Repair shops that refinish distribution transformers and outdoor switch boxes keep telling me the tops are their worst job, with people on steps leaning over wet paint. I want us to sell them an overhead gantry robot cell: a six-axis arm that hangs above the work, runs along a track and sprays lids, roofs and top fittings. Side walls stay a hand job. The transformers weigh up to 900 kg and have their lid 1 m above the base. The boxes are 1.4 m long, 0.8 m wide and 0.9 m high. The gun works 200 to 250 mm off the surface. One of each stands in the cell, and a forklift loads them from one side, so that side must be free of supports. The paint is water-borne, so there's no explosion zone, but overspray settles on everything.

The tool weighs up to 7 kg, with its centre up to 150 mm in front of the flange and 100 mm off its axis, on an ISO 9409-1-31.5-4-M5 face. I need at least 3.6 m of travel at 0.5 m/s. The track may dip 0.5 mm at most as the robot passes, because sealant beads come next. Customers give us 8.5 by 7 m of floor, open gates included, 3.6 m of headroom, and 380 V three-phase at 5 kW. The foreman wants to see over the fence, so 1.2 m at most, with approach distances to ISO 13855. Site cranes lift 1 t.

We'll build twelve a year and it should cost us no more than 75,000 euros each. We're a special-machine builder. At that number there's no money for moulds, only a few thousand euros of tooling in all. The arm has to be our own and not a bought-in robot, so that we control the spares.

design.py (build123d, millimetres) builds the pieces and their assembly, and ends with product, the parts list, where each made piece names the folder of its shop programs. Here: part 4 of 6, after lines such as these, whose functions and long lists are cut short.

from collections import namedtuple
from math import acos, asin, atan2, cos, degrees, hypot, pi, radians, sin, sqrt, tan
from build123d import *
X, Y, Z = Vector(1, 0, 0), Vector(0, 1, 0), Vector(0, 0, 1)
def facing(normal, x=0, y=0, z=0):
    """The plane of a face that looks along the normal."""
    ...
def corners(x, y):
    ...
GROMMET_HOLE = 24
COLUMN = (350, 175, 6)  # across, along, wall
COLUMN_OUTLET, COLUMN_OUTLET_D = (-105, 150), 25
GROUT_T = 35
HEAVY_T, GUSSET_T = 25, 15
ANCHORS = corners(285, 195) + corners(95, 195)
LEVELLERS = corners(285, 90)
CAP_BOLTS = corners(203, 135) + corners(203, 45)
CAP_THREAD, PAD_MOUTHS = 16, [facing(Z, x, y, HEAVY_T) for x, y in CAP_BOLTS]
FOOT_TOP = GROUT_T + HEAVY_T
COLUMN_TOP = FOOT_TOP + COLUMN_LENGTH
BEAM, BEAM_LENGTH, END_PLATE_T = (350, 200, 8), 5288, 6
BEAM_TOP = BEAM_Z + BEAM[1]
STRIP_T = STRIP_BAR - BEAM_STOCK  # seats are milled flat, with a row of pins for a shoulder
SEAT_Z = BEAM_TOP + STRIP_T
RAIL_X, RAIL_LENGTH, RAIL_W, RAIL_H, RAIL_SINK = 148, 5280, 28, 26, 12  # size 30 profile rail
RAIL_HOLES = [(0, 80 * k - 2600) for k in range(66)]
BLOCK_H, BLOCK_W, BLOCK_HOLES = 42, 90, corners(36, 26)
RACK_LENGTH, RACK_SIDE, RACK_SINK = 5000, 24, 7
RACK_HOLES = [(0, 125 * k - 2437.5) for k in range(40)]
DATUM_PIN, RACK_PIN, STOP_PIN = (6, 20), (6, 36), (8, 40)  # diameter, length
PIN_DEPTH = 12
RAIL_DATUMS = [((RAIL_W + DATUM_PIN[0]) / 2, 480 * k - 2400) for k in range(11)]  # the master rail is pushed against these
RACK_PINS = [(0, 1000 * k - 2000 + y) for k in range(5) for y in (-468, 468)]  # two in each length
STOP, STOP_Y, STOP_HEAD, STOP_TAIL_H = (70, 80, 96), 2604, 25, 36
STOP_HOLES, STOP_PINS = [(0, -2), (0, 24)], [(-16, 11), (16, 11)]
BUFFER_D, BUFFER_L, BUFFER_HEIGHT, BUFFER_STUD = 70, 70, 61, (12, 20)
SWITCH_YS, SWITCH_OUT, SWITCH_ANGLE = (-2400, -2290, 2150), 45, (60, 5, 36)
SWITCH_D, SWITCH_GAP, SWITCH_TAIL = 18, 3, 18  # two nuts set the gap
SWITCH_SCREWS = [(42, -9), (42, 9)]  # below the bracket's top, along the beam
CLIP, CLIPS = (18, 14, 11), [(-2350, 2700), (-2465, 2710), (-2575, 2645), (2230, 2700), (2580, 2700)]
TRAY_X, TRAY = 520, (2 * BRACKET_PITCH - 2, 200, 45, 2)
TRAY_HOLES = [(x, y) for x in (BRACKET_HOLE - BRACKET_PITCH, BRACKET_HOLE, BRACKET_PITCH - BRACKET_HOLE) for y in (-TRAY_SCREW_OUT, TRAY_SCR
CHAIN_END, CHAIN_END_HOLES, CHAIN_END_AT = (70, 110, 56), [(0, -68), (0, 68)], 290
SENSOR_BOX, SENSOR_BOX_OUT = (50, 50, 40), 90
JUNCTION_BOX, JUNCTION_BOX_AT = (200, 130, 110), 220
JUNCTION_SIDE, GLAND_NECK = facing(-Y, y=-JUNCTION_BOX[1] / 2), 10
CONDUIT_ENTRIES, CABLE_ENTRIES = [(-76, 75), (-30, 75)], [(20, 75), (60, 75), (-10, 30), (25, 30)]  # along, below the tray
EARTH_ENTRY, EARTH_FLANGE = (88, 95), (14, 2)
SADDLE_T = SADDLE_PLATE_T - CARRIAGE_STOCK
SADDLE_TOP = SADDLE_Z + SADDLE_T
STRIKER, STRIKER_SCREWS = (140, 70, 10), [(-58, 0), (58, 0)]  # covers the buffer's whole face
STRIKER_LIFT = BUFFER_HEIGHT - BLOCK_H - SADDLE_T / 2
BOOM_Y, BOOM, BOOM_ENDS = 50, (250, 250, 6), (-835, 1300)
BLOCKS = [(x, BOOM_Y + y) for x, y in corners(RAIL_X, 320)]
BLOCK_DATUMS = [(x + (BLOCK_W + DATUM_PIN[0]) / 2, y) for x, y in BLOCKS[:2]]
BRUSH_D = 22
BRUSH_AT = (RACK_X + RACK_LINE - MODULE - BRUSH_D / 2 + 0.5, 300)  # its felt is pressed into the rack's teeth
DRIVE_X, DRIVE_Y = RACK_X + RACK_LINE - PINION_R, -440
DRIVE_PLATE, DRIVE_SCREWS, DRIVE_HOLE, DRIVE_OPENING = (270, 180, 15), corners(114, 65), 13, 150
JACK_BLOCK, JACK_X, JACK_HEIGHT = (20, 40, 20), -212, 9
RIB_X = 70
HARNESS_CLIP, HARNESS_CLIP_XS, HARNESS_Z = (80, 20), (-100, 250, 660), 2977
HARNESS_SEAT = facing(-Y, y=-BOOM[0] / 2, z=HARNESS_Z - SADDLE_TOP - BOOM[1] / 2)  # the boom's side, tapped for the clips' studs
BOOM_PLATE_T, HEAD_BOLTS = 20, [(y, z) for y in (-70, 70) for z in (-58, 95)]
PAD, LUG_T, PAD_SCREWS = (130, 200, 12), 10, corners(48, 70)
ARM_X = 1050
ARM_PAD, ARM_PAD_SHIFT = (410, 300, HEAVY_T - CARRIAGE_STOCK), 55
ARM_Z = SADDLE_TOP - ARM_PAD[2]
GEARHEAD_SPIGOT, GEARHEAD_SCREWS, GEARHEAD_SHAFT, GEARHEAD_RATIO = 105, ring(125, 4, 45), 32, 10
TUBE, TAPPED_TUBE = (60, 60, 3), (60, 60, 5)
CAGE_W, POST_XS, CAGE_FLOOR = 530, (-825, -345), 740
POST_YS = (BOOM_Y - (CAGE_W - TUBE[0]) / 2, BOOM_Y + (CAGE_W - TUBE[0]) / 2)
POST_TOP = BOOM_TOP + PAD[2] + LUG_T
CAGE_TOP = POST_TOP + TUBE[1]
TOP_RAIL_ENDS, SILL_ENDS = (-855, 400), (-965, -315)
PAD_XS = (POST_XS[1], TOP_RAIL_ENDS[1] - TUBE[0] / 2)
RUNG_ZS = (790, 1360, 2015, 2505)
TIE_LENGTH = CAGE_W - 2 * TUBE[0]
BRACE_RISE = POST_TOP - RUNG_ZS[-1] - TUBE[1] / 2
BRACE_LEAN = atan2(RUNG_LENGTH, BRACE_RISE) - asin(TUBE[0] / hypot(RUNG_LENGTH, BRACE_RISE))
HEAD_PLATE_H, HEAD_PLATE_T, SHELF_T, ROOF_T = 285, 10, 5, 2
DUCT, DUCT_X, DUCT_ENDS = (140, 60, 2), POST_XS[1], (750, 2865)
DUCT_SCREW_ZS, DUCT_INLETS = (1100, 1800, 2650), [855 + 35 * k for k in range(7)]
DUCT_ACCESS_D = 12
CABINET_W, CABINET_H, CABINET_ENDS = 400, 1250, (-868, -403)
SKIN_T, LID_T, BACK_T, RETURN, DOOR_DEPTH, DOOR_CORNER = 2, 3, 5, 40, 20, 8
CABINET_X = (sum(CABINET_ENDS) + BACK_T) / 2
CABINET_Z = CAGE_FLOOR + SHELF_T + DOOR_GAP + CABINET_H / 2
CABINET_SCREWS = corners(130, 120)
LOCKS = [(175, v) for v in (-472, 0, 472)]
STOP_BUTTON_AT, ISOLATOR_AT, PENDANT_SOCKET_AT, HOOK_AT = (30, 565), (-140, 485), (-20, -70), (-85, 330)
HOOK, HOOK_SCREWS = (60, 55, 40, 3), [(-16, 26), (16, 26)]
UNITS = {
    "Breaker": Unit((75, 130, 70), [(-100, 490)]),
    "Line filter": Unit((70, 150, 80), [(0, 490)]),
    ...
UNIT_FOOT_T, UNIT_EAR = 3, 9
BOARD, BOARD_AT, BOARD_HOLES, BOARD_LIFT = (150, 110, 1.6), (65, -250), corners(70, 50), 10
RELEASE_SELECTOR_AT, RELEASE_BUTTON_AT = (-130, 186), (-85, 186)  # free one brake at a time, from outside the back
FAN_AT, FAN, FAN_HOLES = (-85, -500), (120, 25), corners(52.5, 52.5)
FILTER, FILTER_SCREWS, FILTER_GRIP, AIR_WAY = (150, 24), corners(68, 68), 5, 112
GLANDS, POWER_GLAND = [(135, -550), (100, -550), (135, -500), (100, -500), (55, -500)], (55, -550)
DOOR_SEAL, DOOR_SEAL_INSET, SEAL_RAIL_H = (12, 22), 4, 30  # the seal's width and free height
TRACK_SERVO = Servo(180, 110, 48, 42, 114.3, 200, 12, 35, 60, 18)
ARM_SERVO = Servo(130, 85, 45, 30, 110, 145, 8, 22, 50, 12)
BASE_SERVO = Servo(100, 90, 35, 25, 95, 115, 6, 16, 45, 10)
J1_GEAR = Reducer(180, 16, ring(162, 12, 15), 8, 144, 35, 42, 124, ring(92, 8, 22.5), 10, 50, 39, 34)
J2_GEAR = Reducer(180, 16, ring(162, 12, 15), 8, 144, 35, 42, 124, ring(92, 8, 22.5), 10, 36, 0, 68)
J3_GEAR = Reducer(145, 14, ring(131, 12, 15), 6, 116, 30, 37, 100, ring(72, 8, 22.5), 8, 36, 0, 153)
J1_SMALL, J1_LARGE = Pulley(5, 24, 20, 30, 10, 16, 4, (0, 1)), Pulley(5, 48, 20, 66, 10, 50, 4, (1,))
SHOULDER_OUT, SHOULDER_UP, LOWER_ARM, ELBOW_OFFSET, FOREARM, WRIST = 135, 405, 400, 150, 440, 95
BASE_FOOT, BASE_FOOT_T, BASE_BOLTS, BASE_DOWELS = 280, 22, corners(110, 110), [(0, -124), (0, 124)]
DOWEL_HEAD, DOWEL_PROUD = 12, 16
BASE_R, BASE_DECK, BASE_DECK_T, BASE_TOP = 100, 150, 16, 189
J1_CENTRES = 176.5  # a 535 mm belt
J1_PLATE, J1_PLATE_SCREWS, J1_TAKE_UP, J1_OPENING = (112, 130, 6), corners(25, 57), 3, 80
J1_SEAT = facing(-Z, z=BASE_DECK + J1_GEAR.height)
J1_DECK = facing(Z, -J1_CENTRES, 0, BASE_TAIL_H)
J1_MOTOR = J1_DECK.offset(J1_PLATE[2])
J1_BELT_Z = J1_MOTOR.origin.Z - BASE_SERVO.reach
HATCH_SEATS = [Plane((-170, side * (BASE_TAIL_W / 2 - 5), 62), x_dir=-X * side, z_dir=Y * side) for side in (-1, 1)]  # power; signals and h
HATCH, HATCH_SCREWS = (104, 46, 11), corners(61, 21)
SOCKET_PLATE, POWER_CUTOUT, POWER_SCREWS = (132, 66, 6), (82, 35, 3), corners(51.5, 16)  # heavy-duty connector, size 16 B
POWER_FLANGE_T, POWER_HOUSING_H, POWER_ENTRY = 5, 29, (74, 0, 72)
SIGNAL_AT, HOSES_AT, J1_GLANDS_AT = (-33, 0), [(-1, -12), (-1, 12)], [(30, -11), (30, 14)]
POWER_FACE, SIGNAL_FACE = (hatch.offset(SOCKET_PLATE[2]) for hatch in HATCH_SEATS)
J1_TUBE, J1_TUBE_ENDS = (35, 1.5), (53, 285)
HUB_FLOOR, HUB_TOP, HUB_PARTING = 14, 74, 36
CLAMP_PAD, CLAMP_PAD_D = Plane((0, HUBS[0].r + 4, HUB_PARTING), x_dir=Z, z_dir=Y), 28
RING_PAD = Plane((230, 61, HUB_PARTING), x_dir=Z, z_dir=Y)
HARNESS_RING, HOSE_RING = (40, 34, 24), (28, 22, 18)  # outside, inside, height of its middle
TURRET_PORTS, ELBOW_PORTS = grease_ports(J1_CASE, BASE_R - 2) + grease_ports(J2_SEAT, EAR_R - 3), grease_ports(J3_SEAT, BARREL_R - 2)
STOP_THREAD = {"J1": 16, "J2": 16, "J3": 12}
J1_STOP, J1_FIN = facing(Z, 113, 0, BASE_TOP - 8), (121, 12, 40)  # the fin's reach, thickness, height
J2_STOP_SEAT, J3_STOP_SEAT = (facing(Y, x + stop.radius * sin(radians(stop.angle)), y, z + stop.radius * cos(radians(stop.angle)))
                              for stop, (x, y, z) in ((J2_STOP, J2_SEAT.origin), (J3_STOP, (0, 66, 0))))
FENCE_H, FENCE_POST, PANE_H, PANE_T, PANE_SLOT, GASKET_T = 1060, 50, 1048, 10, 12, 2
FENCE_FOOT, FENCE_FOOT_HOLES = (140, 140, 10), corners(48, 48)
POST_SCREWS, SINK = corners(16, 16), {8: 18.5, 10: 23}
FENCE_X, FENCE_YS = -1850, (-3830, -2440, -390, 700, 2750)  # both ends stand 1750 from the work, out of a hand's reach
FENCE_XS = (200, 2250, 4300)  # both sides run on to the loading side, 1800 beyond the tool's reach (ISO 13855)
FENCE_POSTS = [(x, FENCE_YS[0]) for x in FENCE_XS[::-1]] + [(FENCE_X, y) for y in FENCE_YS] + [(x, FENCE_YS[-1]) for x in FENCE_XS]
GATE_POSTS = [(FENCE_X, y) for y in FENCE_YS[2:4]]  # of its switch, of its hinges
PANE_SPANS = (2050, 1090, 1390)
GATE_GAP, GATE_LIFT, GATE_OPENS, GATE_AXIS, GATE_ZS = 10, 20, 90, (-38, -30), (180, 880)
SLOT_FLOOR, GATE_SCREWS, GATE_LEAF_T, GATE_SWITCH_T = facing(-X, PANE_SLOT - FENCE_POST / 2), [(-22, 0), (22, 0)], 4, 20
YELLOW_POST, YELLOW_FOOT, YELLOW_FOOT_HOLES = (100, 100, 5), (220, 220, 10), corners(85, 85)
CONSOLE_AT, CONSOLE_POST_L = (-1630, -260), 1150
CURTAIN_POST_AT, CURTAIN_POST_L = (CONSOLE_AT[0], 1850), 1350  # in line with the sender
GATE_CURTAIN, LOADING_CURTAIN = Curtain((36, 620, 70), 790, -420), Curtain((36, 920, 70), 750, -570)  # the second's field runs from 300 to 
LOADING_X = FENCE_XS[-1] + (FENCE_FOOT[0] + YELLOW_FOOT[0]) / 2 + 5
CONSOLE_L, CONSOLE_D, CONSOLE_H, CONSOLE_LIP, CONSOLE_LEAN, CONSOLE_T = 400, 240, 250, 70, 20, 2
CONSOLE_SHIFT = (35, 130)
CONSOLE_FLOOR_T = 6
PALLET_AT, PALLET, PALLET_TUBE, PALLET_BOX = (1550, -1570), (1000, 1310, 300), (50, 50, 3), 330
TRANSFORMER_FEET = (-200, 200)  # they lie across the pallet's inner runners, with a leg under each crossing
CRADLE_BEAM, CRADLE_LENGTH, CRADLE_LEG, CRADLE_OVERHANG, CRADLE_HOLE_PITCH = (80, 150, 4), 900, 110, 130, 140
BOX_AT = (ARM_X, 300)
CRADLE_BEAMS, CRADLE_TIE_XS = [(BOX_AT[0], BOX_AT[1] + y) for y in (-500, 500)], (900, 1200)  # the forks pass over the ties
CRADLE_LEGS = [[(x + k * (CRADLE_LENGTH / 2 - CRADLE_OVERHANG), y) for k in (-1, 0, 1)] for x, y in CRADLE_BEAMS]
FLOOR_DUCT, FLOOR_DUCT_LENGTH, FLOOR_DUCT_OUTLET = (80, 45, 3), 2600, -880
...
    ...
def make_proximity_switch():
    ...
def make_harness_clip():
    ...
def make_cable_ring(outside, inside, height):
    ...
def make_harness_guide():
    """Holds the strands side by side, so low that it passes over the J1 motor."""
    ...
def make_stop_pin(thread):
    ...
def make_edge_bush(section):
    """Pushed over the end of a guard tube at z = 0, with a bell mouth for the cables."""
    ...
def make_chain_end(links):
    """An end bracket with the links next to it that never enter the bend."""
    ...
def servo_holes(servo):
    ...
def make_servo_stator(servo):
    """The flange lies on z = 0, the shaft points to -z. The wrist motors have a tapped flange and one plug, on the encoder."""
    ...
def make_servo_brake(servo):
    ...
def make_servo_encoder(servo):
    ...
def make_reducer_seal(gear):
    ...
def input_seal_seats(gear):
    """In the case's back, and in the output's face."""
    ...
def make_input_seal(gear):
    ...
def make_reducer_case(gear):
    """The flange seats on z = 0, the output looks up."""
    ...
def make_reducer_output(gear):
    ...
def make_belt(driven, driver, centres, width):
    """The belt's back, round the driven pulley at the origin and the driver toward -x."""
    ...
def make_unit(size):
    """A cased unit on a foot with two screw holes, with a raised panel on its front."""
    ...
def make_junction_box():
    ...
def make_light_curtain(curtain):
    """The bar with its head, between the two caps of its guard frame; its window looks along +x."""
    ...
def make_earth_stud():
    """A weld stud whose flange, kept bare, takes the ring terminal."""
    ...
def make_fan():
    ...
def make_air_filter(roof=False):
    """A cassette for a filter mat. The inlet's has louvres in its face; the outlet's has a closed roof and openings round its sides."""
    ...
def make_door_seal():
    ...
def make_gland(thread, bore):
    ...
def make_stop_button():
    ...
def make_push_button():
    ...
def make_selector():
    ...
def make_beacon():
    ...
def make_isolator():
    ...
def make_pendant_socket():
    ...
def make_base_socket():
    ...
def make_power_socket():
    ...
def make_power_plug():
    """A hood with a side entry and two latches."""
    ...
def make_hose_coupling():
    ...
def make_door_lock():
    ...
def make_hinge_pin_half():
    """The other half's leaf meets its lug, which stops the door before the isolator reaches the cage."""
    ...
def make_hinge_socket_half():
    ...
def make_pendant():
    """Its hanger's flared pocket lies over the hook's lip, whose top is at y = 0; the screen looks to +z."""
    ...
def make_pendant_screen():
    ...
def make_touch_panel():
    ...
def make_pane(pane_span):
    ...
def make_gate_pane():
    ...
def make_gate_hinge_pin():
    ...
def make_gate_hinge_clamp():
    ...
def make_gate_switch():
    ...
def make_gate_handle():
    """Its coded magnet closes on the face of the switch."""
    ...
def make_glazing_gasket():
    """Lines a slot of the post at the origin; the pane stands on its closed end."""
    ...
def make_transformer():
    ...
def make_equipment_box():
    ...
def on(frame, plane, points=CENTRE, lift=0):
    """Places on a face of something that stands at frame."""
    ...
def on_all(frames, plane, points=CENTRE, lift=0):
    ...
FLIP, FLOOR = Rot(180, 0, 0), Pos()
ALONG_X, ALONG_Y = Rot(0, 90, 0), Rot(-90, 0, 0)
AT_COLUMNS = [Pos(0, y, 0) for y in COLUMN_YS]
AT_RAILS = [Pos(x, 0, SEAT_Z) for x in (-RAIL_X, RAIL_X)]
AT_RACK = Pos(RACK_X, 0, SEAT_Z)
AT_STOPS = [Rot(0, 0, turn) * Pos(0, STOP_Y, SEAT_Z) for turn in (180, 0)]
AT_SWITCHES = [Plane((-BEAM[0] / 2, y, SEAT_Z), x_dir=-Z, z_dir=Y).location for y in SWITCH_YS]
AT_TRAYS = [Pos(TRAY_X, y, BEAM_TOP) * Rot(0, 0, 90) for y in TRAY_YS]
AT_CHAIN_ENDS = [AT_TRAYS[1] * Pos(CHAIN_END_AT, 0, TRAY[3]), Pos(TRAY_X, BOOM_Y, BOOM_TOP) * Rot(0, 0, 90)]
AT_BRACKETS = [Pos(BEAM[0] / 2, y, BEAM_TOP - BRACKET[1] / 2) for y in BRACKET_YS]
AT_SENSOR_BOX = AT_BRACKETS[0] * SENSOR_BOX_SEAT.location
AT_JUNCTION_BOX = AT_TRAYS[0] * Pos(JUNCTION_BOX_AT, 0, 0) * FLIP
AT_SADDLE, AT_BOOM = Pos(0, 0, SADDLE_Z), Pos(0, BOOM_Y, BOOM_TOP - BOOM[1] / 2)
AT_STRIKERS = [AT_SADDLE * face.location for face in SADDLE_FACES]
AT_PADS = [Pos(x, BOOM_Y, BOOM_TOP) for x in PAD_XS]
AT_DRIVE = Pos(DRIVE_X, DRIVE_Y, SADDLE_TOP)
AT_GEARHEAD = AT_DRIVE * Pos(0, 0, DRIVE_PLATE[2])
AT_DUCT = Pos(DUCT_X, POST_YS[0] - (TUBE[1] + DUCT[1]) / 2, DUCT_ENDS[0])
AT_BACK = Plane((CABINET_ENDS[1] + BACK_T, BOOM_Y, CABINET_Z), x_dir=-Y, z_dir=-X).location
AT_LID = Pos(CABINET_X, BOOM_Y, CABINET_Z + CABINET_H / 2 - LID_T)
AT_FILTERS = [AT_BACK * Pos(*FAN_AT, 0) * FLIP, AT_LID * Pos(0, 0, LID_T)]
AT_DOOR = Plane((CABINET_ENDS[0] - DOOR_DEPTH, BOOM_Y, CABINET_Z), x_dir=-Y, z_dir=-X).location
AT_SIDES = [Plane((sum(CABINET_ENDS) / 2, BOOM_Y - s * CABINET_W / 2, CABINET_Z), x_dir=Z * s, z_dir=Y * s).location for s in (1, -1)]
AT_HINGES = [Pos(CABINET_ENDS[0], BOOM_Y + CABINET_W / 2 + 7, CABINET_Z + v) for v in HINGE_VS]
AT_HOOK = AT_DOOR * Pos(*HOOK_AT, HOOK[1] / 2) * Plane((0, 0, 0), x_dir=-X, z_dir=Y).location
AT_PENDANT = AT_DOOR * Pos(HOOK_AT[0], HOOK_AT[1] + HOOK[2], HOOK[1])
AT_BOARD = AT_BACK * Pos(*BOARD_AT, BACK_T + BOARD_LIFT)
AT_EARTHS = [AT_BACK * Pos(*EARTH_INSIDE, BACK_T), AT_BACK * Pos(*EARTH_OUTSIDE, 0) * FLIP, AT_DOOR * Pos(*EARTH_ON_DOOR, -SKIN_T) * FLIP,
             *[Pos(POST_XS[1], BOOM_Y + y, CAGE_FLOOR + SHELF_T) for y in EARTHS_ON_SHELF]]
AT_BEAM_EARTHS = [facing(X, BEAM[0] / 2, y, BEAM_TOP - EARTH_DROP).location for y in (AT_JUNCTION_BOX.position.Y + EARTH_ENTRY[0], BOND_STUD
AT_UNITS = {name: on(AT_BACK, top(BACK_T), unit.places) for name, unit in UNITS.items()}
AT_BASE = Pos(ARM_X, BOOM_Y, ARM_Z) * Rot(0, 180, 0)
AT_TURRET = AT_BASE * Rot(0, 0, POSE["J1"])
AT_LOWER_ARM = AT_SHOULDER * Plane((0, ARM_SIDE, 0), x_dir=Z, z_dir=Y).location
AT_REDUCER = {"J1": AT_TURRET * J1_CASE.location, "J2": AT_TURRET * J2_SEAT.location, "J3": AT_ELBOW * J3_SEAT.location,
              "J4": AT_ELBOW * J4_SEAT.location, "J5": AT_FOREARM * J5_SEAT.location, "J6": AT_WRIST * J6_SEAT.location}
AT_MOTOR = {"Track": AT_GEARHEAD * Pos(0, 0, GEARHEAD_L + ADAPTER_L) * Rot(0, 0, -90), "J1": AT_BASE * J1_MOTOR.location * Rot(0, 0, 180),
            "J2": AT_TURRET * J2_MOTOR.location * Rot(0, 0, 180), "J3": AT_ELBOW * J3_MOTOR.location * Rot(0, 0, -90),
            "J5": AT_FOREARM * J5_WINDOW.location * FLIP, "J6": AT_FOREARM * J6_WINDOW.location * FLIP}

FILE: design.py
AT_FENCE_POSTS = [Pos(x, y, 0) for x, y in sorted(FENCE_POSTS, key=GATE_POSTS.count)]  # the gate's two come last
AT_GATE_SWITCH, *AT_GATE_HINGES = (Pos(*GATE_POSTS[post], FENCE_FOOT[2] + GATE_ZS[k]) for post, k in ((0, 1), (1, 0), (1, 1)))
AT_PANES = {length: [Plane((Vector(a) + Vector(b)) / 2 + Z * FENCE_FOOT[2], x_dir=Vector(b) - Vector(a)).location
                     for a, b in zip(FENCE_POSTS, FENCE_POSTS[1:]) if (Vector(b) - Vector(a)).length == length] for length in PANE_SPANS}
ON_PANE = Pos(0, 0, GASKET_T + PANE_H) * Plane.YZ.location
AT_YELLOW_POSTS = [Pos(*CONSOLE_AT, 0), Pos(*CURTAIN_POST_AT, 0), *[Pos(LOADING_X, y, 0) for y in (FENCE_YS[0], FENCE_YS[-1])]]
CURTAINS = [GATE_CURTAIN] * 2 + [LOADING_CURTAIN] * 2
AT_CURTAINS = [at * Pos(0, 0, YELLOW_FOOT[2]) * curtain_side(curtain).location for at, curtain in zip(AT_YELLOW_POSTS, CURTAINS)]
AT_CONSOLE_FLOOR = AT_YELLOW_POSTS[0] * Pos(*CONSOLE_SHIFT, YELLOW_FOOT[2] + CONSOLE_POST_L)
AT_CONSOLE = AT_CONSOLE_FLOOR * Pos(-(CONSOLE_D + CONSOLE_T) / 2, 0, CONSOLE_FLOOR_T) * Plane.XZ.location
AT_PALLET = Pos(*PALLET_AT, 0)
PALLET_XS = about(PALLET[0] - PALLET_TUBE[0])
PALLET_YS = [end * ((PALLET[1] - PALLET_TUBE[0]) / 2 - inward) for end in (-1, 1) for inward in (0, PALLET_BOX - PALLET_TUBE[0])]
PALLET_ZS = (PALLET_TUBE[1] / 2, PALLET[2] - PALLET_TUBE[1] / 2)
AT_LUGS = (on(AT_PALLET, top(0), corners((PALLET[0] + ANCHOR_LUG[0]) / 2, (PALLET[1] - PALLET_BOX) / 2))
           + on(FLOOR, top(0), shifted([leg for legs in CRADLE_LEGS for leg in legs[::2]], (0, (CRADLE_BEAM[0] + ANCHOR_LUG[1]) / 2))))
AT_CROSS_DUCT = Pos(CROSS_DUCT_X, sum(CROSS_DUCT_ENDS) / 2, 0)
AT_FLOOR_NUTS = (on_all(AT_FENCE_POSTS, top(FENCE_FOOT[2]), FENCE_FOOT_HOLES) + on_all(AT_YELLOW_POSTS, top(YELLOW_FOOT[2]), YELLOW_FOOT_HOLES)
                 + on_all(AT_LUGS, top(ANCHOR_LUG[2])) + on(FLOOR, top(FLOOR_DUCT[2]), shifted(FLOOR_DUCT_HOLES, *FLOOR_DUCTS))
                 + on(AT_CROSS_DUCT, top(FLOOR_DUCT[2]), CROSS_DUCT_HOLES))
CRADLE_TIE_Z = CRADLE_LEG + 35
TIES = [*[(x, CAGE_FLOOR - TUBE[1] / 2) for x in (SILL_ENDS[0] + TUBE[0] / 2, sum(POST_XS) / 2, POST_XS[1])],
        *[(POST_XS[1], z) for z in RUNG_ZS[1::2]], *[(x, POST_TOP + TUBE[1] / 2) for x in (POST_XS[0], *PAD_XS)]]

PLACES = {}


def put(name, piece, *places):
    """Copies of a piece; their places are kept for the joins and the order of assembly."""
    PLACES[name] = [at for item in places for at in (item if isinstance(item, list) else [item])]
    return [at * piece for at in PLACES[name]]


def case_screws(joint, gear):
    return on(AT_REDUCER[joint], top(gear.flange_t), gear.holes)


def output_screws(joint, gear, grip):
    return on(AT_REDUCER[joint], top(gear.height + grip), gear.output_holes)


def motor_screws(joint, servo):
    return on(AT_MOTOR[joint], top(servo.flange), servo_holes(servo))


if __name__ == "__main__":
    assembly = Compound(children=[
        *put("Grout bed", make_grout_bed(), AT_COLUMNS),  # Grout bed
        *put("Anchor stud", make_round(20, FOOT_TOP + 28), on_all(AT_COLUMNS, top(0), ANCHORS)),  # Anchor stud

        *put("Foot plate", make_foot_plate(), on_all(AT_COLUMNS, top(GROUT_T))),  # Foot plate
        *put("Anchor washer", make_round(37, 3, 21), on_all(AT_COLUMNS, top(FOOT_TOP), ANCHORS)),  # Anchor washer
        *put("Anchor nut", make_nut(20, 30, 18), on_all(AT_COLUMNS, top(FOOT_TOP + 3), ANCHORS)),  # Anchor nut
        *put("Levelling screw", make_hexagon_bolt(16, 70), on_all(AT_COLUMNS, top(70), LEVELLERS)),  # Levelling screw
        *put("Column tube", make_column_tube(), on_all(AT_COLUMNS, top(FOOT_TOP))),  # Column tube
        *put("Foot gusset", make_foot_gusset(), [at * Rot(0, 0, 90 * k) * Pos(COLUMN[k % 2] / 2, 0, FOOT_TOP) * Rot(90, 0, 0) for at in AT_COLUMNS for k in range(4)]),  # Foot gusset
        *put("Cap gusset", make_cap_gusset(), [at * Rot(0, 0, turn) * Pos(COLUMN[1] / 2, 0, COLUMN_TOP) * Rot(-90, 0, 0) for at in AT_COLUMNS for turn in (90, 270)]),  # Cap gusset
        *put("Cap plate", make_cap_plate(), on_all(AT_COLUMNS, top(COLUMN_TOP))),  # Cap plate
        *put("Beam pad", make_beam_pad(), on_all(AT_COLUMNS, top(COLUMN_TOP + HEAVY_T))),  # Beam pad
        *put("Cap bolt", make_hexagon_bolt(CAP_THREAD, 45), on_all(AT_COLUMNS, facing(-Z, z=COLUMN_TOP), CAP_BOLTS)),  # Cap bolt
        *put("Beam tube", make_beam_tube(), Pos(0, 0, BEAM_TOP)),  # Beam tube
        *put("Beam end plate", make_beam_end_plate(), [Rot(0, 0, turn) * facing(-Y, 0, -BEAM_LENGTH / 2, BEAM_TOP - BEAM[1] / 2).location for turn in (0, 180)]),  # Beam end plate
        *put("Master rail strip", make_master_rail_strip(), on(AT_RAILS[0], top(-STRIP_T))),  # Master rail strip
        *put("Rail strip", make_rail_strip(), on(AT_RAILS[1], top(-STRIP_T))),  # Rail strip
        *put("Rack strip", make_rack_strip(), Pos(0, 0, BEAM_TOP)),  # Rack strip
        *put("Tray bracket", make_tray_bracket(), AT_BRACKETS),  # Tray bracket
        *put("Rail datum pin", make_round(*DATUM_PIN), on(AT_RAILS[0], top(-STRIP_T), RAIL_DATUMS)),  # Rail datum pin
        *put("Profile rail", make_profile_rail(), AT_RAILS),  # Profile rail
        *put("Rail screw", make_cap_screw(8, 25), on_all(AT_RAILS, top(RAIL_H - RAIL_SINK), RAIL_HOLES)),  # Rail screw
        *put("Rack", make_rack(), AT_RACK),  # Rack
        *put("Rack screw", make_cap_screw(6, 30), on(AT_RACK, top(RACK_SIDE - RACK_SINK), RACK_HOLES)),  # Rack screw
        *put("Rack pin", make_round(*RACK_PIN), on(AT_RACK, top(-PIN_DEPTH), RACK_PINS)),  # Rack pin
        *put("End stop", make_end_stop(), AT_STOPS),  # End stop
        *put("End stop screw", make_cap_screw(12, 50), on_all(AT_STOPS, top(STOP_TAIL_H), STOP_HOLES)),  # End stop screw
        *put("End stop pin", make_round(*STOP_PIN), on_all(AT_STOPS, top(-PIN_DEPTH), STOP_PINS)),  # End stop pin
        *put("Buffer", make_buffer(), on_all(AT_STOPS, facing(-Y, 0, -STOP[1] / 2, BUFFER_HEIGHT))),  # Buffer
        *put("Switch bracket", make_switch_bracket(), AT_SWITCHES),  # Switch bracket
        *put("Switch bracket screw", make_cap_screw(5, 12), on_all(AT_SWITCHES, facing(Y), SWITCH_SCREWS, SWITCH_ANGLE[1])),  # Switch bracket screw
        *put("Limit switch", make_proximity_switch(), on_all(AT_SWITCHES, facing(-X, y=SWITCH_OUT))),  # Limit switch
        *put("Switch nut", make_nut(SWITCH_D, 24, 4), on_all(AT_SWITCHES, facing(X, SWITCH_ANGLE[1], SWITCH_OUT))),  # Switch nut
        *put("Cable clip", make_cable_ring(*CLIP), [facing(-X, -BEAM[0] / 2, y, z).location for y, z in CLIPS]),  # Cable clip
        *put("Sensor box", make_unit(SENSOR_BOX), AT_SENSOR_BOX),  # Sensor box
        *put("Sensor box screw", make_cap_screw(5, 8), on(AT_SENSOR_BOX, top(UNIT_FOOT_T), unit_holes(SENSOR_BOX))),  # Sensor box screw
        *put("Chain tray", make_chain_tray(), AT_TRAYS),  # Chain tray
        *put("Tray screw", make_cap_screw(6, 10), on_all(AT_TRAYS, top(TRAY[3]), TRAY_HOLES)),  # Tray screw
        *put("Junction box", make_junction_box(), AT_JUNCTION_BOX),  # Junction box
        *put("Junction box screw", make_cap_screw(5, 12), on(AT_JUNCTION_BOX, top(UNIT_FOOT_T), unit_holes(JUNCTION_BOX))),  # Junction box screw
        *put("Conduit gland", make_gland(32, 20), on(AT_JUNCTION_BOX, JUNCTION_SIDE, CONDUIT_ENTRIES)),  # Conduit gland
        *put("Box gland", make_gland(20, 12), on(AT_JUNCTION_BOX, JUNCTION_SIDE, CABLE_ENTRIES)),  # Box gland
        *put("Beam earth stud", make_earth_stud(), AT_BEAM_EARTHS),  # Beam earth stud
        *put("Beam earth nut", make_lock_nut(6), on_all(AT_BEAM_EARTHS, top(EARTH_FLANGE[1]))),  # Beam earth nut
        *put("Chain fixed end", make_chain_end(3), AT_CHAIN_ENDS[0]),  # Chain fixed end
        *put("Fixed end screw", make_cap_screw(5, 12), on(AT_CHAIN_ENDS[0], top(UNIT_FOOT_T), CHAIN_END_HOLES)),  # Fixed end screw
        *put("Tray nut", make_lock_nut(5), on(AT_JUNCTION_BOX, facing(-Z), unit_holes(JUNCTION_BOX), TRAY[3]), on(AT_CHAIN_ENDS[0], facing(-Z), CHAIN_END_HOLES, TRAY[3])),  # Tray nut
        *put("Column grommet", make_grommet(COLUMN_OUTLET_D, COLUMN[2]), on(AT_COLUMNS[1], facing(-Y, 0, -COLUMN[1] / 2, FOOT_TOP), [COLUMN_OUTLET])),  # Column grommet
        *put("Fence foot", make_fence_foot(), AT_FENCE_POSTS),  # Fence foot
        *put("Fence post", make_fence_post(), on_all(AT_FENCE_POSTS[:-2], top(FENCE_FOOT[2]))),  # Fence post
        *put("Gate post", make_gate_post(), on_all(AT_FENCE_POSTS[-2:], top(FENCE_FOOT[2]))),  # Gate post
        *put("Fence post screw", make_countersunk_screw(8, 30), on_all(AT_FENCE_POSTS, facing(-Z), POST_SCREWS)),  # Fence post screw
        *put("Fence cap", make_fence_cap(), on_all(AT_FENCE_POSTS, facing(-Z, z=2 * FENCE_FOOT[2] + FENCE_H))),  # Fence cap
        *put("Fence cap screw", make_countersunk_screw(10, 30), on_all(AT_FENCE_POSTS, top(2 * FENCE_FOOT[2] + FENCE_H))),  # Fence cap screw
        *put("Glazing gasket", make_glazing_gasket(), [at * Rot(0, 0, turn) * Pos(-length / 2, 0, 0) for length in PANE_SPANS[::2] for at in AT_PANES[length] for turn in (0, 180)]),  # Glazing gasket
        *put("Long pane", make_pane(PANE_SPANS[0]), AT_PANES[PANE_SPANS[0]]),  # Long pane
        *put("Short pane", make_pane(PANE_SPANS[2]), AT_PANES[PANE_SPANS[2]]),  # Short pane
        *put("Long top channel", make_long_top_channel(), [at * ON_PANE for at in AT_PANES[PANE_SPANS[0]][:len(FENCE_XS)]]),  # Long top channel
        *put("Short top channel", make_short_top_channel(), AT_PANES[PANE_SPANS[2]][0] * ON_PANE),  # Short top channel
        *put("Gate hinge pin", make_gate_hinge_pin(), AT_GATE_HINGES),  # Gate hinge pin
        *put("Gate switch", make_gate_switch(), AT_GATE_SWITCH),  # Gate switch
        *put("Gate screw", make_cap_screw(6, 25), on_all([AT_GATE_SWITCH, *AT_GATE_HINGES], SLOT_FLOOR, GATE_SCREWS, PANE_SLOT + GATE_LEAF_T)),  # Gate screw
        *put("Post foot", make_post_foot(), AT_YELLOW_POSTS),  # Post foot
        *put("Floor stud", make_round(10, 25), [at * Pos(0, 0, -at.position.Z) for at in AT_FLOOR_NUTS]),  # Floor stud
        *put("Floor washer", make_round(20, 2, 10.5), AT_FLOOR_NUTS),  # Floor washer
        *put("Floor nut", make_nut(10, 16, 8.4), on_all(AT_FLOOR_NUTS, top(2))),  # Floor nut
        *put("Console post", make_console_post(), on(AT_YELLOW_POSTS[0], top(YELLOW_FOOT[2]))),  # Console post
        *put("Curtain post", make_curtain_post(), on(AT_YELLOW_POSTS[1], top(YELLOW_FOOT[2]))),  # Curtain post
        *put("Loading post", make_loading_post(), on_all(AT_YELLOW_POSTS[2:], top(YELLOW_FOOT[2]))),  # Loading post
        *put("Light curtain", make_light_curtain(GATE_CURTAIN), [at * Rot(0, 0, turn) for at, turn in zip(AT_CURTAINS[:2], (0, 180))]),  # Light curtain
        *put("Loading curtain", make_light_curtain(LOADING_CURTAIN), [at * Rot(0, 0, turn) for at, turn in zip(AT_CURTAINS[2:], (0, 180))]),  # Loading curtain
        *put("Curtain screw", make_cap_screw(5, 8), *[on(at, top(UNIT_FOOT_T), unit_holes(curtain.size)) for at, curtain in zip(AT_CURTAINS, CURTAINS)]),  # Curtain screw
        *put("Post grommet", make_grommet(GROMMET_HOLE, YELLOW_POST[2]), [at * Pos(0, curtain.outlet, 0) for at, curtain in zip(AT_CURTAINS, CURTAINS)]),  # Post grommet
        *put("Console floor", make_console_floor(), AT_CONSOLE_FLOOR),  # Console floor
        *put("Console hood", make_console_hood(), AT_CONSOLE),  # Console hood
        *put("Console cheek", make_console_cheek(), [AT_CONSOLE * Pos(0, 0, z) for z in (-CONSOLE_L / 2, CONSOLE_L / 2 - CONSOLE_T)]),  # Console cheek
        *put("Console back", make_console_back(), on(AT_CONSOLE, facing(X, CONSOLE_D, CONSOLE_H / 2))),  # Console back
        *put("Console plug", make_hole_plug(120, CONSOLE_T), on(AT_CONSOLE, facing(X, CONSOLE_D + CONSOLE_T, CONSOLE_H / 2))),  # Console plug
        *put("Touch panel", make_touch_panel(), on(AT_CONSOLE, CONSOLE_FACE, [CONSOLE_PANEL_AT])),  # Touch panel
        *put("Console stop button", make_stop_button(), on(AT_CONSOLE, CONSOLE_BUTTON)),  # Console stop button
        *put("Reset button", make_push_button(), on(AT_CONSOLE, CONSOLE_RESET)),  # Reset button
        *put("Start button", make_push_button(), on(AT_CONSOLE, CONSOLE_START)),  # Start button
        *put("Mode switch", make_selector(), on(AT_CONSOLE, CONSOLE_KEY)),  # Mode switch
        *put("Beacon", make_beacon(), on(AT_CONSOLE, CONSOLE_BEACON)),  # Beacon
        *put("Console nut", make_nut(22, 27, 5), *[on(AT_CONSOLE, face, lift=-CONSOLE_T - 5) for face in CONSOLE_HOLES]),  # Console nut
        *put("Pallet runner", make_pallet_runner(), [AT_PALLET * Pos(PALLET_TUBE[0] - PALLET[0] / 2, y, z) * ALONG_X for z in PALLET_ZS for y in PALLET_YS]),  # Pallet runner
        *put("Pallet header", make_pallet_header(), [AT_PALLET * Pos(x, y, PALLET_ZS[1]) * ALONG_Y for x in PALLET_XS for y in (-PALLET[1] / 2, PALLET[1] / 2 - PALLET_BOX)]),  # Pallet header
        *put("Pallet leg", make_pallet_leg(), [AT_PALLET * Pos(x, y, PALLET_TUBE[1]) for xs, ys in ((PALLET_XS, PALLET_YS), (TRANSFORMER_FEET, PALLET_YS[1::2])) for x in xs for y in ys]),  # Pallet leg
        *put("Pallet tie", make_pallet_tie(), [AT_PALLET * Pos(x, -PALLET[1] / 2, PALLET_ZS[0]) * ALONG_Y for x in PALLET_XS]),  # Pallet tie
        *put("Transformer", make_transformer(), AT_PALLET * Pos(0, 0, PALLET[2])),  # Transformer
        *put("Cradle leg", make_cradle_leg(), [Pos(x, y, 0) * Rot(0, 0, 90) for legs in CRADLE_LEGS for x, y in legs]),  # Cradle leg
        *put("Cradle beam", make_cradle_beam(), [Pos(x, y, CRADLE_LEG + CRADLE_BEAM[1] / 2) for x, y in CRADLE_BEAMS]),  # Cradle beam
        *put("Cradle tie", make_cradle_tie(), [Pos(x, CRADLE_BEAMS[0][1] + CRADLE_BEAM[0] / 2, CRADLE_TIE_Z) * ALONG_Y for x in CRADLE_TIE_XS]),  # Cradle tie
        *put("Anchor lug", make_anchor_lug(), AT_LUGS),  # Anchor lug
        *put("Equipment box", make_equipment_box(), Pos(*BOX_AT, CRADLE_LEG + CRADLE_BEAM[1]) * Rot(0, 0, 90)),  # Equipment box
        *put("Floor duct", make_floor_duct(), [Pos(x, y, FLOOR_DUCT[1] / 2) for x, y in FLOOR_DUCTS]),  # Floor duct
        *put("Cross duct", make_cross_duct(), on(AT_CROSS_DUCT, top(FLOOR_DUCT[1] / 2))),  # Cross duct
        *put("Floor grommet", make_grommet(COLUMN_OUTLET_D, FLOOR_DUCT[2]), Pos(*FLOOR_DUCTS[0], FLOOR_DUCT[1]) * Pos(FLOOR_DUCT_OUTLET, 0, 0)),  # Floor grommet
        *put("Middle pane", make_gate_pane(), AT_PANES[PANE_SPANS[1]]),  # Middle pane
        *put("Gate hinge clamp", make_gate_hinge_clamp(), AT_GATE_HINGES),  # Gate hinge clamp
        *put("Gate handle", make_gate_handle(), on(AT_GATE_SWITCH, top(-30))),  # Gate handle
        *put("Rail block", make_rail_block(), on(FLOOR, top(SEAT_Z), BLOCKS)),  # Rail block
        *put("Saddle", make_saddle(), AT_SADDLE),  # Saddle
        *put("Block screw", make_cap_screw(10, 40), on(AT_SADDLE, top(SADDLE_T), shifted(BLOCK_HOLES, *BLOCKS))),  # Block screw
        *put("Block datum pin", make_round(*DATUM_PIN), on(AT_SADDLE, top(PIN_DEPTH - DATUM_PIN[1]), BLOCK_DATUMS)),  # Block datum pin
        *put("Striker", make_striker(), on_all(AT_STRIKERS, top(0), [(0, STRIKER_LIFT)])),  # Striker
        *put("Striker screw", make_cap_screw(8, 25), on_all(AT_STRIKERS, top(STRIKER[2]), STRIKER_SCREWS)),  # Striker screw
        *put("Rack lubricator", make_lubricator(), on(AT_SADDLE, top(SADDLE_T), [BRUSH_AT])),  # Rack lubricator
        *put("Brush holder", make_brush_holder(), on(AT_SADDLE, facing(-Z, *BRUSH_AT))),  # Brush holder
        *put("Rack brush", make_round(BRUSH_D, RACK_SIDE - 2, 10), on(AT_SADDLE, top(2 - BLOCK_H), [BRUSH_AT])),  # Rack brush
        *put("Boom tube", make_boom_tube(), AT_BOOM),  # Boom tube
        *put("Saddle rib", make_cap_gusset(), [Plane((x, BOOM_Y + side * BOOM[0] / 2, SADDLE_TOP), x_dir=Z, z_dir=X * -side).location for x in (-RIB_X, RIB_X) for side in (-1, 1)]),  # Saddle rib
        *put("Jack block", make_jack_block(), Pos(JACK_X, DRIVE_Y, SADDLE_TOP)),  # Jack block
        *put("Boom flange", make_boom_flange(), on(AT_BOOM, Plane.YZ, lift=BOOM_ENDS[0] - BOOM_PLATE_T)),  # Boom flange
        *put("Boom cap", make_boom_cap(), on(AT_BOOM, Plane.YZ, lift=BOOM_ENDS[1])),  # Boom cap
        *put("Boom pad", make_boom_pad(), AT_PADS),  # Boom pad
        *put("Arm pad", make_arm_pad(), Pos(ARM_X + ARM_PAD_SHIFT, BOOM_Y, ARM_Z)),  # Arm pad
        *put("Harness clip", make_harness_clip(), on(AT_BOOM, HARNESS_SEAT, [(x, 0) for x in HARNESS_CLIP_XS])),  # Harness clip
        *put("Chain moving end", make_chain_end(1), AT_CHAIN_ENDS[1]),  # Chain moving end
        *put("Moving end screw", make_cap_screw(5, 8), on(AT_CHAIN_ENDS[1], top(UNIT_FOOT_T), CHAIN_END_HOLES)),  # Moving end screw
        *put("Drive plate", make_drive_plate(), AT_DRIVE),  # Drive plate
        *put("Drive plate washer", make_round(20, 2, 10.5), on(AT_GEARHEAD, top(0), DRIVE_SCREWS)),  # Drive plate washer
        *put("Drive plate screw", make_cap_screw(10, 40), on(AT_GEARHEAD, top(2), DRIVE_SCREWS)),  # Drive plate screw
        *put("Jack screw", make_hexagon_bolt(8, 45), on(AT_DRIVE, facing(-X, -DRIVE_PLATE[0] / 2, 0, JACK_HEIGHT), lift=45)),  # Jack screw
        *put("Jack nut", make_nut(8, 13, 4), facing(-X, JACK_X - JACK_BLOCK[0] / 2, DRIVE_Y, SADDLE_TOP + JACK_HEIGHT).location),  # Jack nut
        *put("Gearhead case", make_gearhead_case(), AT_GEARHEAD),  # Gearhead case
        *put("Gearhead screw", make_cap_screw(10, 30), on(AT_DRIVE, facing(-Z), GEARHEAD_SCREWS)),  # Gearhead screw
        *put("Track motor stator", make_servo_stator(TRACK_SERVO), AT_MOTOR["Track"]),  # Track motor stator
        *put("Track brake", make_servo_brake(TRACK_SERVO), AT_MOTOR["Track"]),  # Track brake
        *put("Track encoder", make_servo_encoder(TRACK_SERVO), AT_MOTOR["Track"]),  # Track encoder
        *put("Track motor screw", make_cap_screw(12, 40), motor_screws("Track", TRACK_SERVO)),  # Track motor screw
        *put("Cage sill", make_cage_sill(), [Pos(SILL_ENDS[0], y, CAGE_FLOOR - TUBE[1] / 2) * ALONG_X for y in POST_YS]),  # Cage sill
        *put("Cage post", make_cage_post(), [Pos(POST_XS[i], POST_YS[k], CAGE_FLOOR) for i, k in ((0, 0), (0, 1), (1, 1))]),  # Cage post
        *put("Duct post", make_duct_post(), Pos(POST_XS[1], POST_YS[0], CAGE_FLOOR)),  # Duct post
        *put("Cage rung", make_cage_rung(), [Pos(POST_XS[0] + TUBE[0] / 2, y, z) * ALONG_X for y in POST_YS for z in RUNG_ZS]),  # Cage rung
        *put("Cage brace", make_cage_brace(), [Pos(sum(POST_XS) / 2, y, POST_TOP - BRACE_RISE / 2) * Rot(0, -degrees(BRACE_LEAN), 0) for y in POST_YS]),  # Cage brace
        *put("Cage top rail", make_cage_top_rail(), [Pos(TOP_RAIL_ENDS[0], y, POST_TOP + TUBE[1] / 2) * ALONG_X for y in POST_YS]),  # Cage top rail
        *put("Cage tie", make_cage_tie(), [Pos(x, BOOM_Y - TIE_LENGTH / 2, z) * ALONG_Y for x, z in TIES]),  # Cage tie
        *put("Cage lug", make_cage_lug(), on_all(AT_PADS, top(PAD[2]))),  # Cage lug
        *put("Head plate", make_head_plate(), on(Pos(0, BOOM_Y, CAGE_TOP - HEAD_PLATE_H / 2), Plane.YZ, lift=TOP_RAIL_ENDS[0] - HEAD_PLATE_T)),  # Head plate
        *put("Cage shelf", make_cage_shelf(), Pos(sum(SILL_ENDS) / 2, BOOM_Y, CAGE_FLOOR)),  # Cage shelf
        *put("Cage roof", make_cage_roof(), Pos(sum(TOP_RAIL_ENDS) / 2, BOOM_Y, CAGE_TOP)),  # Cage roof
        *put("Lug screw", make_cap_screw(10, 20), on_all(AT_PADS, top(PAD[2] + LUG_T), PAD_SCREWS)),  # Lug screw
        *put("Head bolt", make_cap_screw(16, 30), on(AT_BOOM, Plane((TOP_RAIL_ENDS[0], 0, 0), x_dir=-Y, z_dir=-X), HEAD_BOLTS, HEAD_PLATE_T)),  # Head bolt
        *put("Cable duct", make_cable_duct(), AT_DUCT),  # Cable duct
        *put("Duct screw", make_cap_screw(5, 8), on(AT_DUCT, facing(-Y, y=DUCT[1] / 2 - DUCT[2]), [(0, z - DUCT_ENDS[0]) for z in DUCT_SCREW_ZS])),  # Duct screw
        *put("Duct plug", make_hole_plug(DUCT_ACCESS_D, DUCT[2]), on(AT_DUCT, facing(-Y, y=-DUCT[1] / 2), [(0, z - DUCT_ENDS[0]) for z in DUCT_SCREW_ZS])),  # Duct plug
        *put("Duct grommet", make_grommet(GROMMET_HOLE, DUCT[2]), on(AT_DUCT, facing(X, DUCT[0] / 2), [(DUCT_ENDS[0] - z, 0) for z in DUCT_INLETS])),  # Duct grommet
        *put("Cabinet floor", make_cabinet_floor(), Pos(CABINET_X, BOOM_Y, CAGE_FLOOR + SHELF_T)),  # Cabinet floor
        *put("Cabinet lid", make_cabinet_lid(), AT_LID),  # Cabinet lid
        *put("Cabinet side", make_cabinet_side(), AT_SIDES),  # Cabinet side
        *put("Cabinet back", make_cabinet_back(), AT_BACK),  # Cabinet back
        *put("Seal rail", make_seal_rail(), [facing(X, CABINET_ENDS[0], BOOM_Y, CABINET_Z + v).location for v in about(CABINET_H - 2 * LID_T - SEAL_RAIL_H)]),  # Seal rail
        *put("Cabinet screw", make_cap_screw(6, 12), on(FLOOR, facing(-Z, CABINET_X, BOOM_Y, CAGE_FLOOR), CABINET_SCREWS)),  # Cabinet screw
        *put("Clinch nut", make_clinch_nut(), [at * FLIP for at in on(AT_DOOR, top(-DOOR_DEPTH - SKIN_T), LOCKS)]),  # Clinch nut
        *put("Hinge pin half", make_hinge_pin_half(), AT_HINGES),  # Hinge pin half
        *put("Breaker", make_unit(UNITS["Breaker"].size), AT_UNITS["Breaker"]),  # Breaker
        *put("Line filter", make_unit(UNITS["Line filter"].size), AT_UNITS["Line filter"]),  # Line filter
        *put("Power supply", make_unit(UNITS["Power supply"].size), AT_UNITS["Power supply"]),  # Power supply
        *put("Contactor", make_unit(UNITS["Contactor"].size), AT_UNITS["Contactor"]),  # Contactor
        *put("Safety relay", make_unit(UNITS["Safety relay"].size), AT_UNITS["Safety relay"]),  # Safety relay
        *put("Terminal strip", make_unit(UNITS["Terminal strip"].size), AT_UNITS["Terminal strip"]),  # Terminal strip
        *put("Motion controller", make_unit(UNITS["Motion controller"].size), AT_UNITS["Motion controller"]),  # Motion controller
        *put("Arm amplifier", make_unit(UNITS["Arm amplifier"].size), AT_UNITS["Arm amplifier"]),  # Arm amplifier
        *put("Track amplifier", make_unit(UNITS["Track amplifier"].size), AT_UNITS["Track amplifier"]),  # Track amplifier
        *put("Braking resistor", make_unit(UNITS["Braking resistor"].size), AT_UNITS["Braking resistor"]),  # Braking resistor
        *put("Unit screw", make_cap_screw(5, 8), *[on_all(AT_UNITS[name], top(UNIT_FOOT_T), unit_holes(unit.size)) for name, unit in UNITS.items()]),  # Unit screw
        *put("Standoff", make_standoff(), on(AT_BOARD, top(-BOARD_LIFT), BOARD_HOLES)),  # Standoff
        *put("Brake board", make_brake_board(), AT_BOARD),  # Brake board
        *put("Board screw", make_cap_screw(3, 6), on(AT_BOARD, top(BOARD[2]), BOARD_HOLES)),  # Board screw
        *put("Fan", make_fan(), on(AT_BACK, top(BACK_T), [FAN_AT])),  # Fan
        *put("Fan screw", make_cap_screw(4, 30), on(AT_BACK, top(BACK_T + FAN[1]), shifted(FAN_HOLES, FAN_AT))),  # Fan screw
        *put("Inlet filter", make_air_filter(), AT_FILTERS[0]),  # Inlet filter

        *put("Outlet filter", make_air_filter(roof=True), AT_FILTERS[1]),  # Outlet filter
        *put("Filter screw", make_cap_screw(4, 10), on_all(AT_FILTERS, top(FILTER_GRIP), FILTER_SCREWS)),  # Filter screw
        *put("Release selector", make_selector(), AT_BACK * Pos(*RELEASE_SELECTOR_AT, 0) * FLIP),  # Release selector
        *put("Release button", make_push_button(), AT_BACK * Pos(*RELEASE_BUTTON_AT, 0) * FLIP),  # Release button
        *put("Release nut", make_nut(22, 27, 5), on(AT_BACK, top(BACK_T), [RELEASE_SELECTOR_AT, RELEASE_BUTTON_AT])),  # Release nut
        *put("Gland", make_gland(20, 12), on(AT_BACK * FLIP, top(0), [(u, -v) for u, v in GLANDS])),  # Gland
        *put("Gland nut", make_nut(20, 24, 5), on(AT_BACK, top(BACK_T), GLANDS)),  # Gland nut
        *put("Power gland", make_gland(32, 18), AT_BACK * Pos(*POWER_GLAND, 0) * FLIP),  # Power gland
        *put("Power gland nut", make_nut(32, 36, 5), on(AT_BACK, top(BACK_T), [POWER_GLAND])),  # Power gland nut
        *put("Cabinet door", make_cabinet_door(), AT_DOOR * FLIP),  # Cabinet door
        *put("Door seal", make_door_seal(), on(AT_DOOR, facing(-Z, z=-SKIN_T))),  # Door seal
        *put("Hinge socket half", make_hinge_socket_half(), AT_HINGES),  # Hinge socket half
        *put("Door lock", make_door_lock(), on(AT_DOOR, top(0), LOCKS)),  # Door lock
        *put("Stop button", make_stop_button(), on(AT_DOOR, top(0), [STOP_BUTTON_AT])),  # Stop button
        *put("Isolator", make_isolator(), on(AT_DOOR, top(0), [ISOLATOR_AT])),  # Isolator
        *put("Pendant socket", make_pendant_socket(), on(AT_DOOR, top(0), [PENDANT_SOCKET_AT])),  # Pendant socket
        *put("Door nut", make_nut(22, 27, 5), on(AT_DOOR, top(-SKIN_T - 5), [STOP_BUTTON_AT, ISOLATOR_AT, PENDANT_SOCKET_AT])),  # Door nut
        *put("Pendant hook", make_pendant_hook(), AT_HOOK),  # Pendant hook
        *put("Hook screw", make_cap_screw(5, 12), [at * FLIP for at in on(AT_DOOR, top(-SKIN_T), shifted(HOOK_SCREWS, HOOK_AT))]),  # Hook screw
        *put("Hook nut", make_lock_nut(5), on(AT_DOOR, top(HOOK[3]), shifted(HOOK_SCREWS, HOOK_AT))),  # Hook nut
        *put("Earth stud", make_earth_stud(), AT_EARTHS),  # Earth stud
        *put("Earth nut", make_lock_nut(6), on_all(AT_EARTHS, top(EARTH_FLANGE[1]))),  # Earth nut
        *put("Pendant", make_pendant(), AT_PENDANT),  # Pendant
        *put("Pendant screen", make_pendant_screen(), AT_PENDANT),  # Pendant screen
        *put("Arm base", make_arm_base(), AT_BASE),  # Arm base
        *put("Base dowel", make_locating_pin(), on(AT_BASE, top(-DOWEL_PROUD), BASE_DOWELS[:1])),  # Base dowel
        *put("Diamond pin", make_locating_pin(diamond=True), on(AT_BASE, top(-DOWEL_PROUD), BASE_DOWELS[1:])),  # Diamond pin
        *put("Base bolt", make_cap_screw(16, 40), on(AT_BASE, top(BASE_FOOT_T), BASE_BOLTS)),  # Base bolt
        *put("Socket plate", make_socket_plate(), on(AT_BASE, HATCH_SEATS[0])),  # Socket plate
        *put("Signal plate", make_signal_plate(), on(AT_BASE, HATCH_SEATS[1])),  # Signal plate
        *put("Socket plate screw", make_cap_screw(4, 12), on(AT_BASE, POWER_FACE, HATCH_SCREWS), on(AT_BASE, SIGNAL_FACE, HATCH_SCREWS)),  # Socket plate screw
        *put("Power socket", make_power_socket(), on(AT_BASE, POWER_FACE)),  # Power socket
        *put("Power socket screw", make_cap_screw(4, 10), on(AT_BASE, POWER_FACE, POWER_SCREWS, POWER_FLANGE_T)),  # Power socket screw
        *put("Power plug", make_power_plug(), on(AT_BASE, POWER_FACE)),  # Power plug
        *put("Base socket", make_base_socket(), on(AT_BASE, SIGNAL_FACE, [SIGNAL_AT])),  # Base socket
        *put("Hose coupling", make_hose_coupling(), on(AT_BASE, SIGNAL_FACE, HOSES_AT)),  # Hose coupling
        *put("J1 power gland", make_gland(20, 10), on(AT_BASE, SIGNAL_FACE, J1_GLANDS_AT[:1])),  # J1 power gland
        *put("J1 encoder gland", make_gland(12, 5), on(AT_BASE, SIGNAL_FACE, J1_GLANDS_AT[1:])),  # J1 encoder gland
        *put("J1 stop pin", make_stop_pin(STOP_THREAD["J1"]), on(AT_BASE, J1_STOP)),  # J1 stop pin
        *put("Base motor plate", make_base_motor_plate(), on(AT_BASE, J1_DECK)),  # Base motor plate
        *put("J1 plate washer", make_round(10, 1, 5.3), on(AT_BASE, J1_MOTOR, J1_PLATE_SCREWS)),  # J1 plate washer
        *put("J1 plate screw", make_cap_screw(5, 16), on(AT_BASE, J1_MOTOR, J1_PLATE_SCREWS, lift=1)),  # J1 plate screw
        *put("J1 motor stator", make_servo_stator(BASE_SERVO), AT_MOTOR["J1"]),  # J1 motor stator
        *put("J1 brake", make_servo_brake(BASE_SERVO), AT_MOTOR["J1"]),  # J1 brake
        *put("J1 encoder", make_servo_encoder(BASE_SERVO), AT_MOTOR["J1"]),  # J1 encoder
        *put("J1 motor screw", make_cap_screw(6, 16), motor_screws("J1", BASE_SERVO)),  # J1 motor screw
        *put("J1 belt", make_belt(J1_LARGE, J1_SMALL, J1_CENTRES, 15), on(AT_BASE, top(J1_BELT_Z))),  # J1 belt
        *put("J1 reducer output", make_reducer_output(J1_GEAR), on(AT_BASE, J1_SEAT)),  # J1 reducer output
        *put("J1 front seal", make_input_seal(J1_GEAR), on(AT_BASE * J1_SEAT.location, input_seal_seats(J1_GEAR)[1])),  # J1 front seal
        *put("J1 output screw", make_cap_screw(10, 30), on(AT_BASE, J1_SEAT, J1_GEAR.output_holes, J1_GEAR.height + BASE_DECK_T)),  # J1 output screw
        *put("Turret", make_turret(), AT_TURRET),  # Turret
        *put("J1 reducer case", make_reducer_case(J1_GEAR), AT_REDUCER["J1"]),  # J1 reducer case
        *put("J1 reducer seal", make_reducer_seal(J1_GEAR), AT_REDUCER["J1"]),  # J1 reducer seal
        *put("J1 rear seal", make_input_seal(J1_GEAR), on(AT_REDUCER["J1"], input_seal_seats(J1_GEAR)[0])),  # J1 rear seal
        *put("J1 case screw", make_cap_screw(8, 35), case_screws("J1", J1_GEAR)),  # J1 case screw
        *put("Base guard tube", make_base_guard_tube(), AT_TURRET),  # Base guard tube
        *put("Harness grommet", make_harness_grommet(), on(AT_TURRET, top(J1_TUBE_ENDS[1]))),  # Harness grommet
        *put("Base edge bush", make_edge_bush(J1_TUBE), on(AT_TURRET, facing(-Z, z=J1_TUBE_ENDS[0]))),  # Base edge bush
        *put("Turret grease plug", make_set_screw(10, 8), [AT_TURRET * port.location for port in TURRET_PORTS]),  # Turret grease plug
        *put("J2 stop pin", make_stop_pin(STOP_THREAD["J2"]), on(AT_TURRET, J2_STOP_SEAT)),  # J2 stop pin
        *put("J2 reducer case", make_reducer_case(J2_GEAR), AT_REDUCER["J2"]),  # J2 reducer case
        *put("J2 reducer seal", make_reducer_seal(J2_GEAR), AT_REDUCER["J2"]),  # J2 reducer seal
        *put("J2 rear seal", make_input_seal(J2_GEAR), on(AT_REDUCER["J2"], input_seal_seats(J2_GEAR)[0])),  # J2 rear seal
        *put("J2 case screw", make_cap_screw(8, 35), case_screws("J2", J2_GEAR)),  # J2 case screw
        *put("J2 motor stator", make_servo_stator(ARM_SERVO), AT_MOTOR["J2"]),  # J2 motor stator
        *put("J2 brake", make_servo_brake(ARM_SERVO), AT_MOTOR["J2"]),  # J2 brake
        *put("J2 encoder", make_servo_encoder(ARM_SERVO), AT_MOTOR["J2"]),  # J2 encoder
        *put("J2 motor screw", make_cap_screw(8, 25), motor_screws("J2", ARM_SERVO)),  # J2 motor screw
        *put("Lower arm", make_lower_arm(), AT_LOWER_ARM),  # Lower arm
        *put("J2 reducer output", make_reducer_output(J2_GEAR), on(AT_LOWER_ARM, top(-J2_GEAR.height))),  # J2 reducer output
        *put("J2 front seal", make_input_seal(J2_GEAR), on(AT_REDUCER["J2"], input_seal_seats(J2_GEAR)[1])),  # J2 front seal
        *put("J2 output screw", make_cap_screw(10, 30), on(AT_LOWER_ARM, top(HUB_FLOOR), J2_GEAR.output_holes)),  # J2 output screw
        *put("J3 reducer output", make_reducer_output(J3_GEAR), on(AT_LOWER_ARM, facing(Z, LOWER_ARM, 0, -J3_GEAR.height))),  # J3 reducer output
        *put("J3 front seal", make_input_seal(J3_GEAR), on(AT_REDUCER["J3"], input_seal_seats(J3_GEAR)[1])),  # J3 front seal
        *put("J3 output screw", make_cap_screw(8, 25), on(AT_LOWER_ARM, facing(Z, LOWER_ARM, 0, HUB_FLOOR), J3_GEAR.output_holes)),  # J3 output screw
        *put("Harness ring", make_cable_ring(*HARNESS_RING), on(AT_LOWER_ARM, RING_PAD)),  # Harness ring
        *put("Harness guide", make_harness_guide(), on(AT_LOWER_ARM, CLAMP_PAD)),  # Harness guide
